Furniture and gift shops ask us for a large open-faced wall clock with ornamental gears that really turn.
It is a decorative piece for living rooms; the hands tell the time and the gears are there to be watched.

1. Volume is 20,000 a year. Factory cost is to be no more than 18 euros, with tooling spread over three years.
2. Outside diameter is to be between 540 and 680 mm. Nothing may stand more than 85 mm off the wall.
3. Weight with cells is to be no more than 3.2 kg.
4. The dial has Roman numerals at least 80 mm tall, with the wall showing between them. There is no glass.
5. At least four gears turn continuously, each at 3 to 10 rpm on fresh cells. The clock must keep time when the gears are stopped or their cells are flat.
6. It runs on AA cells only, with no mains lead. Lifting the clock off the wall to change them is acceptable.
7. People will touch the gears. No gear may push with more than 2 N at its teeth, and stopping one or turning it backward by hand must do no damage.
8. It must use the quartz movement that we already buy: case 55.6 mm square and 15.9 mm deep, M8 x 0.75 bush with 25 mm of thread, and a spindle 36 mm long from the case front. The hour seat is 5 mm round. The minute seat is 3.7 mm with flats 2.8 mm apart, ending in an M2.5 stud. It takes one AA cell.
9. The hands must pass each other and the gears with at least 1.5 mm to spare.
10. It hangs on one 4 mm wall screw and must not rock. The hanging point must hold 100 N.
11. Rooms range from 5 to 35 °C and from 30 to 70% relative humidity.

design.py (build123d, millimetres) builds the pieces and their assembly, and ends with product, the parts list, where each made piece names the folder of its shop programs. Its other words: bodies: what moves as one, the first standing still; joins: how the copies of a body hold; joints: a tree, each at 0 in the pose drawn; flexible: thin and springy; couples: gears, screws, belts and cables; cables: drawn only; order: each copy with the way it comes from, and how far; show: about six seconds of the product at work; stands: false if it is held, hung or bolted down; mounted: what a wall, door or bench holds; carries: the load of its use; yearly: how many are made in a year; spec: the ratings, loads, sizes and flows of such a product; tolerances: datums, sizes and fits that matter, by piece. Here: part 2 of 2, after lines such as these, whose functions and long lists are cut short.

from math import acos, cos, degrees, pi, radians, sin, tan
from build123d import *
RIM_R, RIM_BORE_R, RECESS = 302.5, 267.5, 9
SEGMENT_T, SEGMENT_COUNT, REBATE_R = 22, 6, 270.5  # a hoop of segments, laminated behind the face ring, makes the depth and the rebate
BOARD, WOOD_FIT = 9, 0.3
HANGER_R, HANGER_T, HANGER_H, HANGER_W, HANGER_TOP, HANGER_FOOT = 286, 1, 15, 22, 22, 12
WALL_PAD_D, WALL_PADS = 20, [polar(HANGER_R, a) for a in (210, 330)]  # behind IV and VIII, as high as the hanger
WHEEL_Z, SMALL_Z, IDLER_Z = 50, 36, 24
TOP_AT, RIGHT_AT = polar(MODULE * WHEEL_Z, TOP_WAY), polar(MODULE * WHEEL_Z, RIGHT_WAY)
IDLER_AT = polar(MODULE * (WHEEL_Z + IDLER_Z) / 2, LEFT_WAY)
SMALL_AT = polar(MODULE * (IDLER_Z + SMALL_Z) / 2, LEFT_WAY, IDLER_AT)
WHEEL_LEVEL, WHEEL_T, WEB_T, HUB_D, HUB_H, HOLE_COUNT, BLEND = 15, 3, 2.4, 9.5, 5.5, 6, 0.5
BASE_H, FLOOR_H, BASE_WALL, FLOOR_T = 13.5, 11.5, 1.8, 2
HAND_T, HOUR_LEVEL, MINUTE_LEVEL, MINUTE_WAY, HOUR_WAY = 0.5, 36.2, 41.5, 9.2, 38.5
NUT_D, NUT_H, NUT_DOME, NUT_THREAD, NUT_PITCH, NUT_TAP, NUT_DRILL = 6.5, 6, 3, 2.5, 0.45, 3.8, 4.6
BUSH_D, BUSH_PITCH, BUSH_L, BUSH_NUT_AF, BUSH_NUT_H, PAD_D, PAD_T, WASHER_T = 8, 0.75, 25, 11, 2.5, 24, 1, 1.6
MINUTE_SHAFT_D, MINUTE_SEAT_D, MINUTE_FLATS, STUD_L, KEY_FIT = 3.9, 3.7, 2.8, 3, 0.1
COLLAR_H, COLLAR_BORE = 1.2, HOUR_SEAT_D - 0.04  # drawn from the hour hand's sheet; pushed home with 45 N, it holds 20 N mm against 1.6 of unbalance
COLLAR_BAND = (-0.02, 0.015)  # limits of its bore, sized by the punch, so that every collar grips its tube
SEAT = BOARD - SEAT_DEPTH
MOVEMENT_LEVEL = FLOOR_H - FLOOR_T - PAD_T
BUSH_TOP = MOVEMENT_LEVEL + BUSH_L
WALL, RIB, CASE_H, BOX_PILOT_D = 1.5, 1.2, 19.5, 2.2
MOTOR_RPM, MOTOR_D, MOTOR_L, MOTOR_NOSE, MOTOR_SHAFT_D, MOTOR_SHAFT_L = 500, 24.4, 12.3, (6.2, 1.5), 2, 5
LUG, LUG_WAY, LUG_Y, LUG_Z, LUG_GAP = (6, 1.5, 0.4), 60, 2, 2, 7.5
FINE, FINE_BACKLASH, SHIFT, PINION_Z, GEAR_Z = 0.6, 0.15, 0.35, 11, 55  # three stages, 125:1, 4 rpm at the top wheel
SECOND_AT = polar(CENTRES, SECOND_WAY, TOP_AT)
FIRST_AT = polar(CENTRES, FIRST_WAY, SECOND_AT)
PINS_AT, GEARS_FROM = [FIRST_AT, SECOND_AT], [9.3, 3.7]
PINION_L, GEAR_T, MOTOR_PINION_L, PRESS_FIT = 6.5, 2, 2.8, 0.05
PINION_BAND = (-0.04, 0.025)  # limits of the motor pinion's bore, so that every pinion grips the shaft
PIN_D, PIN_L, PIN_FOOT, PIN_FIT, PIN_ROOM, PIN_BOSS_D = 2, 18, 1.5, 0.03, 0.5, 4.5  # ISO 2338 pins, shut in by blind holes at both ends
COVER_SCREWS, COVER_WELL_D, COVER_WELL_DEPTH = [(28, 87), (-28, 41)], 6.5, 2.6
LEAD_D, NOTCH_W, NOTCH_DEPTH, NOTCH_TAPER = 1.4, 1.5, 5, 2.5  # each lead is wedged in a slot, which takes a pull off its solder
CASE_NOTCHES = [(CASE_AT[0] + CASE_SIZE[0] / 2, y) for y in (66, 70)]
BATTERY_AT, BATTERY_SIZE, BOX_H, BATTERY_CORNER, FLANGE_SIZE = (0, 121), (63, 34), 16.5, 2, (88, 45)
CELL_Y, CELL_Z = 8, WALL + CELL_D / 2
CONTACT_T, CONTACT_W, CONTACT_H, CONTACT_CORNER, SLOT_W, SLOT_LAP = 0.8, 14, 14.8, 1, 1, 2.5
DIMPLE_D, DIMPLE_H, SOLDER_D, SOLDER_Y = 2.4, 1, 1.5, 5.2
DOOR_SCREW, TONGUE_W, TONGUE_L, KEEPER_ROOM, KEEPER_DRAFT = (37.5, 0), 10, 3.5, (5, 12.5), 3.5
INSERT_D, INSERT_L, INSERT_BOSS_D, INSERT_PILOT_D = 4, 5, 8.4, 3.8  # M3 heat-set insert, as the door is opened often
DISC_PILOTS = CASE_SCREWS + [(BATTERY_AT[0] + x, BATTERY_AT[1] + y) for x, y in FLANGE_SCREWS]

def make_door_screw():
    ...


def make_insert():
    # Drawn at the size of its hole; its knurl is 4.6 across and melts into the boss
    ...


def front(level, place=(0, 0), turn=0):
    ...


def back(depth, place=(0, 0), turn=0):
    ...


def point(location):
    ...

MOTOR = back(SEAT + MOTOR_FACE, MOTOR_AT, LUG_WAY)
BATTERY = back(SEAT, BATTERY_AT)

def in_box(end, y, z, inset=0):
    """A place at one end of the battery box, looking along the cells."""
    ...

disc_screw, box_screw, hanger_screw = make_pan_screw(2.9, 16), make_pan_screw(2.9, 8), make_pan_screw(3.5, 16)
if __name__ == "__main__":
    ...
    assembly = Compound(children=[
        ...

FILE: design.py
        *[back(SEAT + CASE_H + WALL - COVER_WELL_DEPTH, place) * box_screw for place in COVER_SCREWS],  # Box screw
        *[back(BOARD + WALL, place) * box_screw for place in DISC_PILOTS],  # Box screw
        BATTERY * Pos(*DOOR_SCREW, BOX_H) * make_insert(),  # Insert-1
        BATTERY * Pos(*DOOR_SCREW, BOX_H + WALL) * make_door_screw(),  # Door screw-1
    ])

def copies(name, *numbers):
    return [f"{name}-{n}" for n in numbers]


def made(name, material, finish, **more):
    return {name: {"folder": name.lower().replace(" ", "_"), "material": material, "finish": finish, **more}}


def hinge(name, location, axis=(0, 1, 0), **more):
    return {"name": name, "type": "hinge", "on": "frame", "moves": name, "at": point(location), "axis": axis, **more}


def lead(colour, side, slot, lane):
    """A wire from a motor lug, through a slot of the case and one of the battery box, to a terminal's solder hole."""
    z = WALL + CONTACT_H / 2 + SOLDER_Y
    in_slot = back(SEAT + z + CASE_H - BOX_H, slot)
    run = [
        (MOTOR * Pos((MOTOR_D + LUG[0]) / 2, -side * LUG_Y, LUG_Z - MOTOR_L), (0, 1, 1)),
        (in_slot * Pos(X=-WALL / 2), (-1, 0, 0)),
        (in_slot * Pos(lane, lane), (0, 0, 1)),
        (BATTERY * Pos(slot[0] + lane, (side - 1) * CELL_Y, z), (0, 0, 1)),
        (in_box(1, side * CELL_Y, z), (1, 0, 0))]
    return {"d": LEAD_D, "finish": f"{colour} plastic", "through": [["frame", point(place), way] for place, way in run]}

GOLD, GREY, BLACK = "#b99a5b paint", "#7d757c paint", "black plastic"
MOVEMENT = f"quartz sweep clock movement 1.5 V, high torque, long shaft with {BUSH_L} mm of thread"
MOTOR_NAME = f"DC motor 300 size, precious-metal brushes, low current, 3 V 0.012 W {MOTOR_RPM} rpm, with suppressor"
SEGMENTS, BLOCKS = (copies(name, *range(1, SEGMENT_COUNT + 1)) for name in ("Rim segment", "Glue block"))
FROM_FRONT, FROM_BACK = {"from": [0, -1, 0], "travel": 60}, {"from": [0, 1, 0], "travel": 60}

product = {
    "name": "Skeleton wall clock with moving gears",
    "yearly": 20000,
    "pieces": {
        **made("Rim", "MDF", "teak"),
        **made("Rim segment", "MDF", "teak"), **made("Numeral ring", "MDF", GREY), **made("Centre disc", "MDF", GREY),
        **made("Glue block", "MDF", "MDF"), **made("Hanger", "steel DC01", "zinc steel"),
        **made("Gear base", "ABS", GOLD), **made("Outer wheel", "ABS", GOLD), **made("Small wheel", "ABS", GOLD),
        **made("Idler", "ABS", GOLD), **made("Sun wheel", "ABS", GOLD), **made("Crown wheel", "ABS", GOLD),
        **made("Axle", "cold-heading steel C10C", "brass"),
        **made("Sleeve", "brass C360", "brass"), **made("Rubber washer", "rubber NBR", "black rubber"),
        **made("Hour hand", "aluminium 5052-H32", "black paint"), **made("Minute hand", "aluminium 5052-H32", "black paint"),
        **made("Hand nut", "brass C360", "brass"),
        **made("Drive case", "ABS", BLACK), **made("Drive cover", "ABS", BLACK),
        **made("Motor pinion", "acetal (POM)", "white plastic"), **made("Middle gear", "PA6", "white plastic"),
        **made("Output gear", "acetal (POM)", "white plastic"),
        **made("Battery box", "ABS", BLACK), **made("Battery door", "ABS", BLACK),
        **made("Terminal", "brass C260", "nickel"), **made("Bridge contact", "brass C260", "nickel"),
        **made("Cell spring", "spring steel", "nickel"),
        "Movement": {"bought": MOVEMENT, "finish": BLACK, "material": "ABS", "grams": 35, "threads": [
            {"male": True, "d": BUSH_D, "pitch": BUSH_PITCH, "from": [0, 0, 2], "to": [0, 0, BUSH_L]}]},
        "Movement spring": {"bought": MOVEMENT, "finish": "nickel", "material": "phosphor bronze", "flexible": True},
        "Hour tube": {"bought": MOVEMENT, "finish": BLACK, "material": "acetal (POM)", "grams": 1},
        "Minute shaft": {"bought": MOVEMENT, "finish": "brass", "material": "brass", "grams": 4, "threads": [
            {"male": True, "d": NUT_THREAD, "pitch": NUT_PITCH, "from": [0, 0, MINUTE_LEVEL - KEY_FIT - MOVEMENT_LEVEL],
             "to": [0, 0, MINUTE_LEVEL + STUD_L - MOVEMENT_LEVEL]}]},
        "Motor": {"bought": MOTOR_NAME, "finish": "zinc steel", "material": "steel", "grams": 21},
        "Motor shaft": {"bought": MOTOR_NAME, "finish": "steel", "material": "steel", "grams": 0.4},
        "Cell": {"bought": "CELL AA"}, "Gear pin": {"bought": f"ISO2338 {PIN_D}x{PIN_L}"},
        "Bush nut": {"bought": f"clock movement nut M{BUSH_D} x {BUSH_PITCH}", "finish": "brass", "material": "brass", "grams": 1, "threads": [
            {"male": False, "d": BUSH_D, "pitch": BUSH_PITCH, "from": [0, 0, 0], "to": [0, 0, BUSH_NUT_H]}]},
        "Washer": {"bought": "ISO7089 M8"}, "Wall pad": {"bought": f"FOOT {WALL_PAD_D}x{HANGER_H}"},
        "Disc screw": {"bought": "TAPPING 2.9x16"}, "Box screw": {"bought": "TAPPING 2.9x8"}, "Hanger screw": {"bought": "TAPPING 3.5x16"},
        "Insert": {"bought": f"INSERT M3x{INSERT_L}"}, "Door screw": {"bought": "ISO7045 M3x6"},
    },
    "bodies": {
        "frame": ["Rim-1"],
        "motor": ["Motor shaft-1", "Motor pinion-1"], "first gear": ["Middle gear-1"], "second gear": ["Middle gear-2"],
        "top wheel": ["Outer wheel-1", "Axle-1", "Output gear-1"], "sun wheel": ["Sun wheel-1", "Crown wheel-1"],
        "right wheel": ["Outer wheel-2", "Axle-2"], "idler": ["Idler-1", "Axle-3"], "small wheel": ["Small wheel-1", "Axle-4"],
        "minute hand": ["Minute shaft-1", "Minute hand-1", "Hand nut-1"], "hour hand": ["Hour tube-1", "Hour hand-1"],
    },

    "joins": [
        *[[piece, "Rim-1", "glue"] for piece in (*SEGMENTS, "Numeral ring-1")],
        *[[block, other, "glue"] for block, segment in zip(BLOCKS, SEGMENTS) for other in (segment, "Numeral ring-1")],
        ["Wall pad-1", "Rim segment-5", "glue"], ["Wall pad-2", "Rim segment-3", "glue"],
        ["Outer wheel-1", "Axle-1", "press"], ["Outer wheel-2", "Axle-2", "press"], ["Idler-1", "Axle-3", "press"], ["Small wheel-1", "Axle-4", "press"],
        ["Motor pinion-1", "Motor shaft-1", "press"], ["Motor-1", "Drive case-1", "press"],
        ["Crown wheel-1", "Sun wheel-1", "glue"],  # the flats drive it; the glue keeps it from rocking
        ["Hour hand-1", "Hour tube-1", "press"],
        ["Gear pin-1", "Drive case-1", "press"], ["Gear pin-2", "Drive case-1", "press"],
        # A drop of glue keeps each contact in its slots while the cells are changed
        *[[plate, "Battery box-1", "glue"] for plate in ("Bridge contact-1", "Terminal-1", "Terminal-2")],
        ["Cell spring-1", "Bridge contact-1", "solder"], ["Cell spring-2", "Terminal-2", "solder"], ["Cell-3", "Movement-1", "snap"],
    ],
    "joints": [
        hinge("motor", MOTOR), hinge("first gear", back(SEAT + GEARS_FROM[0], FIRST_AT)), hinge("second gear", back(SEAT + GEARS_FROM[1], SECOND_AT)),
        hinge("top wheel", front(FLOOR_H, TOP_AT)), hinge("sun wheel", front(WHEEL_LEVEL)), hinge("right wheel", front(FLOOR_H, RIGHT_AT)),
        hinge("idler", front(FLOOR_H, IDLER_AT)), hinge("small wheel", front(FLOOR_H, SMALL_AT)),
        # The hands are driven, set and held by the train and the friction clutch inside the movement
        hinge("minute hand", front(BUSH_TOP), holds_by=["Minute shaft-1", "Movement-1"]),
        hinge("hour hand", front(BUSH_TOP), holds_by=["Hour tube-1", "Movement-1"]),
    ],
    "couples": [{"follows": follows, "drive": drive, "ratio": ratio, "between": between} for follows, drive, ratio, *between in [
        ("first gear", "motor", -PINION_Z / GEAR_Z, "Middle gear-1", "Motor pinion-1"),
        ("second gear", "first gear", -PINION_Z / GEAR_Z, "Middle gear-2", "Middle gear-1"),
        ("top wheel", "second gear", -PINION_Z / GEAR_Z, "Output gear-1", "Middle gear-2"),
        ("sun wheel", "top wheel", -1, "Sun wheel-1", "Outer wheel-1"),
        ("right wheel", "sun wheel", -1, "Outer wheel-2", "Sun wheel-1"),
        ("idler", "sun wheel", -WHEEL_Z / IDLER_Z, "Idler-1", "Sun wheel-1"),
        ("small wheel", "idler", -IDLER_Z / SMALL_Z, "Small wheel-1", "Idler-1"),
        ("hour hand", "minute hand", 1 / 12, "Hour tube-1", "Minute shaft-1"),  # geared inside the movement
    ]],
    # The leads are soldered to motor and terminals before these go in, and are no step of the order
    "cables": [lead("red", 1, CASE_NOTCHES[0], 13), lead("black", -1, CASE_NOTCHES[1], 9)],
    "order": [
        {"put": ["Rim-1"]},
        *[{"put": [name], **FROM_BACK} for name in (*SEGMENTS, "Numeral ring-1")],
        *[{"put": names, **FROM_BACK} for names in (BLOCKS, ["Hanger-1"], copies("Hanger screw", 1, 2), copies("Wall pad", 1, 2))],
        {"group": "cluster", "steps": [
            {"put": ["Gear base-1"]},
            {"put": copies("Axle", 1, 2, 3, 4), **FROM_BACK},
            *[{"put": [name], **FROM_FRONT} for name in ("Outer wheel-1", "Outer wheel-2", "Idler-1", "Small wheel-1")]]},
        {"group": "motor", "steps": [{"put": ["Motor-1", "Motor shaft-1"]}, {"put": ["Motor pinion-1"], **FROM_BACK}]},
        {"group": "drive", "steps": [
            {"put": ["Drive case-1"]},
            *[{"put": names, **FROM_BACK} for names in (
                copies("Gear pin", 1, 2), ["@motor"], ["Output gear-1"], ["Middle gear-2"], ["Middle gear-1"], ["Drive cover-1"], copies("Box screw", 1, 2))]]},
        {"group": "bridge", "steps": [{"put": ["Bridge contact-1"]}, {"put": ["Cell spring-1"], "from": [-1, 0, 0], "travel": 10}]},
        {"group": "minus", "steps": [{"put": ["Terminal-2"]}, {"put": ["Cell spring-2"], "from": [1, 0, 0], "travel": 10}]},
        {"group": "box", "steps": [
            {"put": ["Battery box-1"]}, *[{"put": [name], **FROM_BACK} for name in ("Insert-1", "Terminal-1", "@minus", "@bridge")]]},
        {"group": "works", "steps": [
            {"put": ["Centre disc-1"]},
            {"put": ["@cluster"], **FROM_FRONT},
            *[{"put": names, **FROM_BACK} for names in (
                copies("Disc screw", 5, 6, 7), ["@drive"], ["@box"], copies("Box screw", *range(3, 9)),
                ["Rubber washer-1"], ["Movement-1", "Movement spring-1", "Hour tube-1", "Minute shaft-1"])],
            *[{"put": [name], **FROM_FRONT} for name in ("Sleeve-1", "Sun wheel-1", "Crown wheel-1", "Washer-1", "Bush nut-1")]]},
        {"put": ["@works"], "from": [0, 1, 0], "travel": 80},
        {"put": copies("Disc screw", 1, 2, 3, 4), **FROM_BACK},
        *[{"put": [name], **FROM_FRONT} for name in ("Hour hand-1", "Minute hand-1", "Hand nut-1")],
        {"put": copies("Cell", 1, 2, 3), **FROM_BACK},  # each is tilted in against its spring, minus pole first
        {"put": ["Battery door-1"], "path": [[-TONGUE_L, 0, 0], [0, 20, 0]]},
        {"put": ["Door screw-1"], **FROM_BACK},
    ],
    "show": [{"move": {"motor": 360 * MOTOR_RPM / 10, "minute hand": 360}, "seconds": 6, "steady": True}],
    "tolerances": {
        "Motor pinion": {"features": [{"at": [0, 0, MOTOR_PINION_L / 2], "size": PINION_BAND}]},
        "Hour hand": {"features": [{"at": [0, 0, -HAND_T - COLLAR_H / 2], "size": COLLAR_BAND}]},
    },
    "stands": False,
    "mounted": ["Hanger-1"],
    "carries": [{"on": ["Rim-1"], "newtons": 125}],  # the hanger's proof load, over four times the clock's weight
    "spec": {"size": [2 * RIM_R, 76, 2 * RIM_R], "grams": 2800, "volts": 3, "watts": 0.012},
}
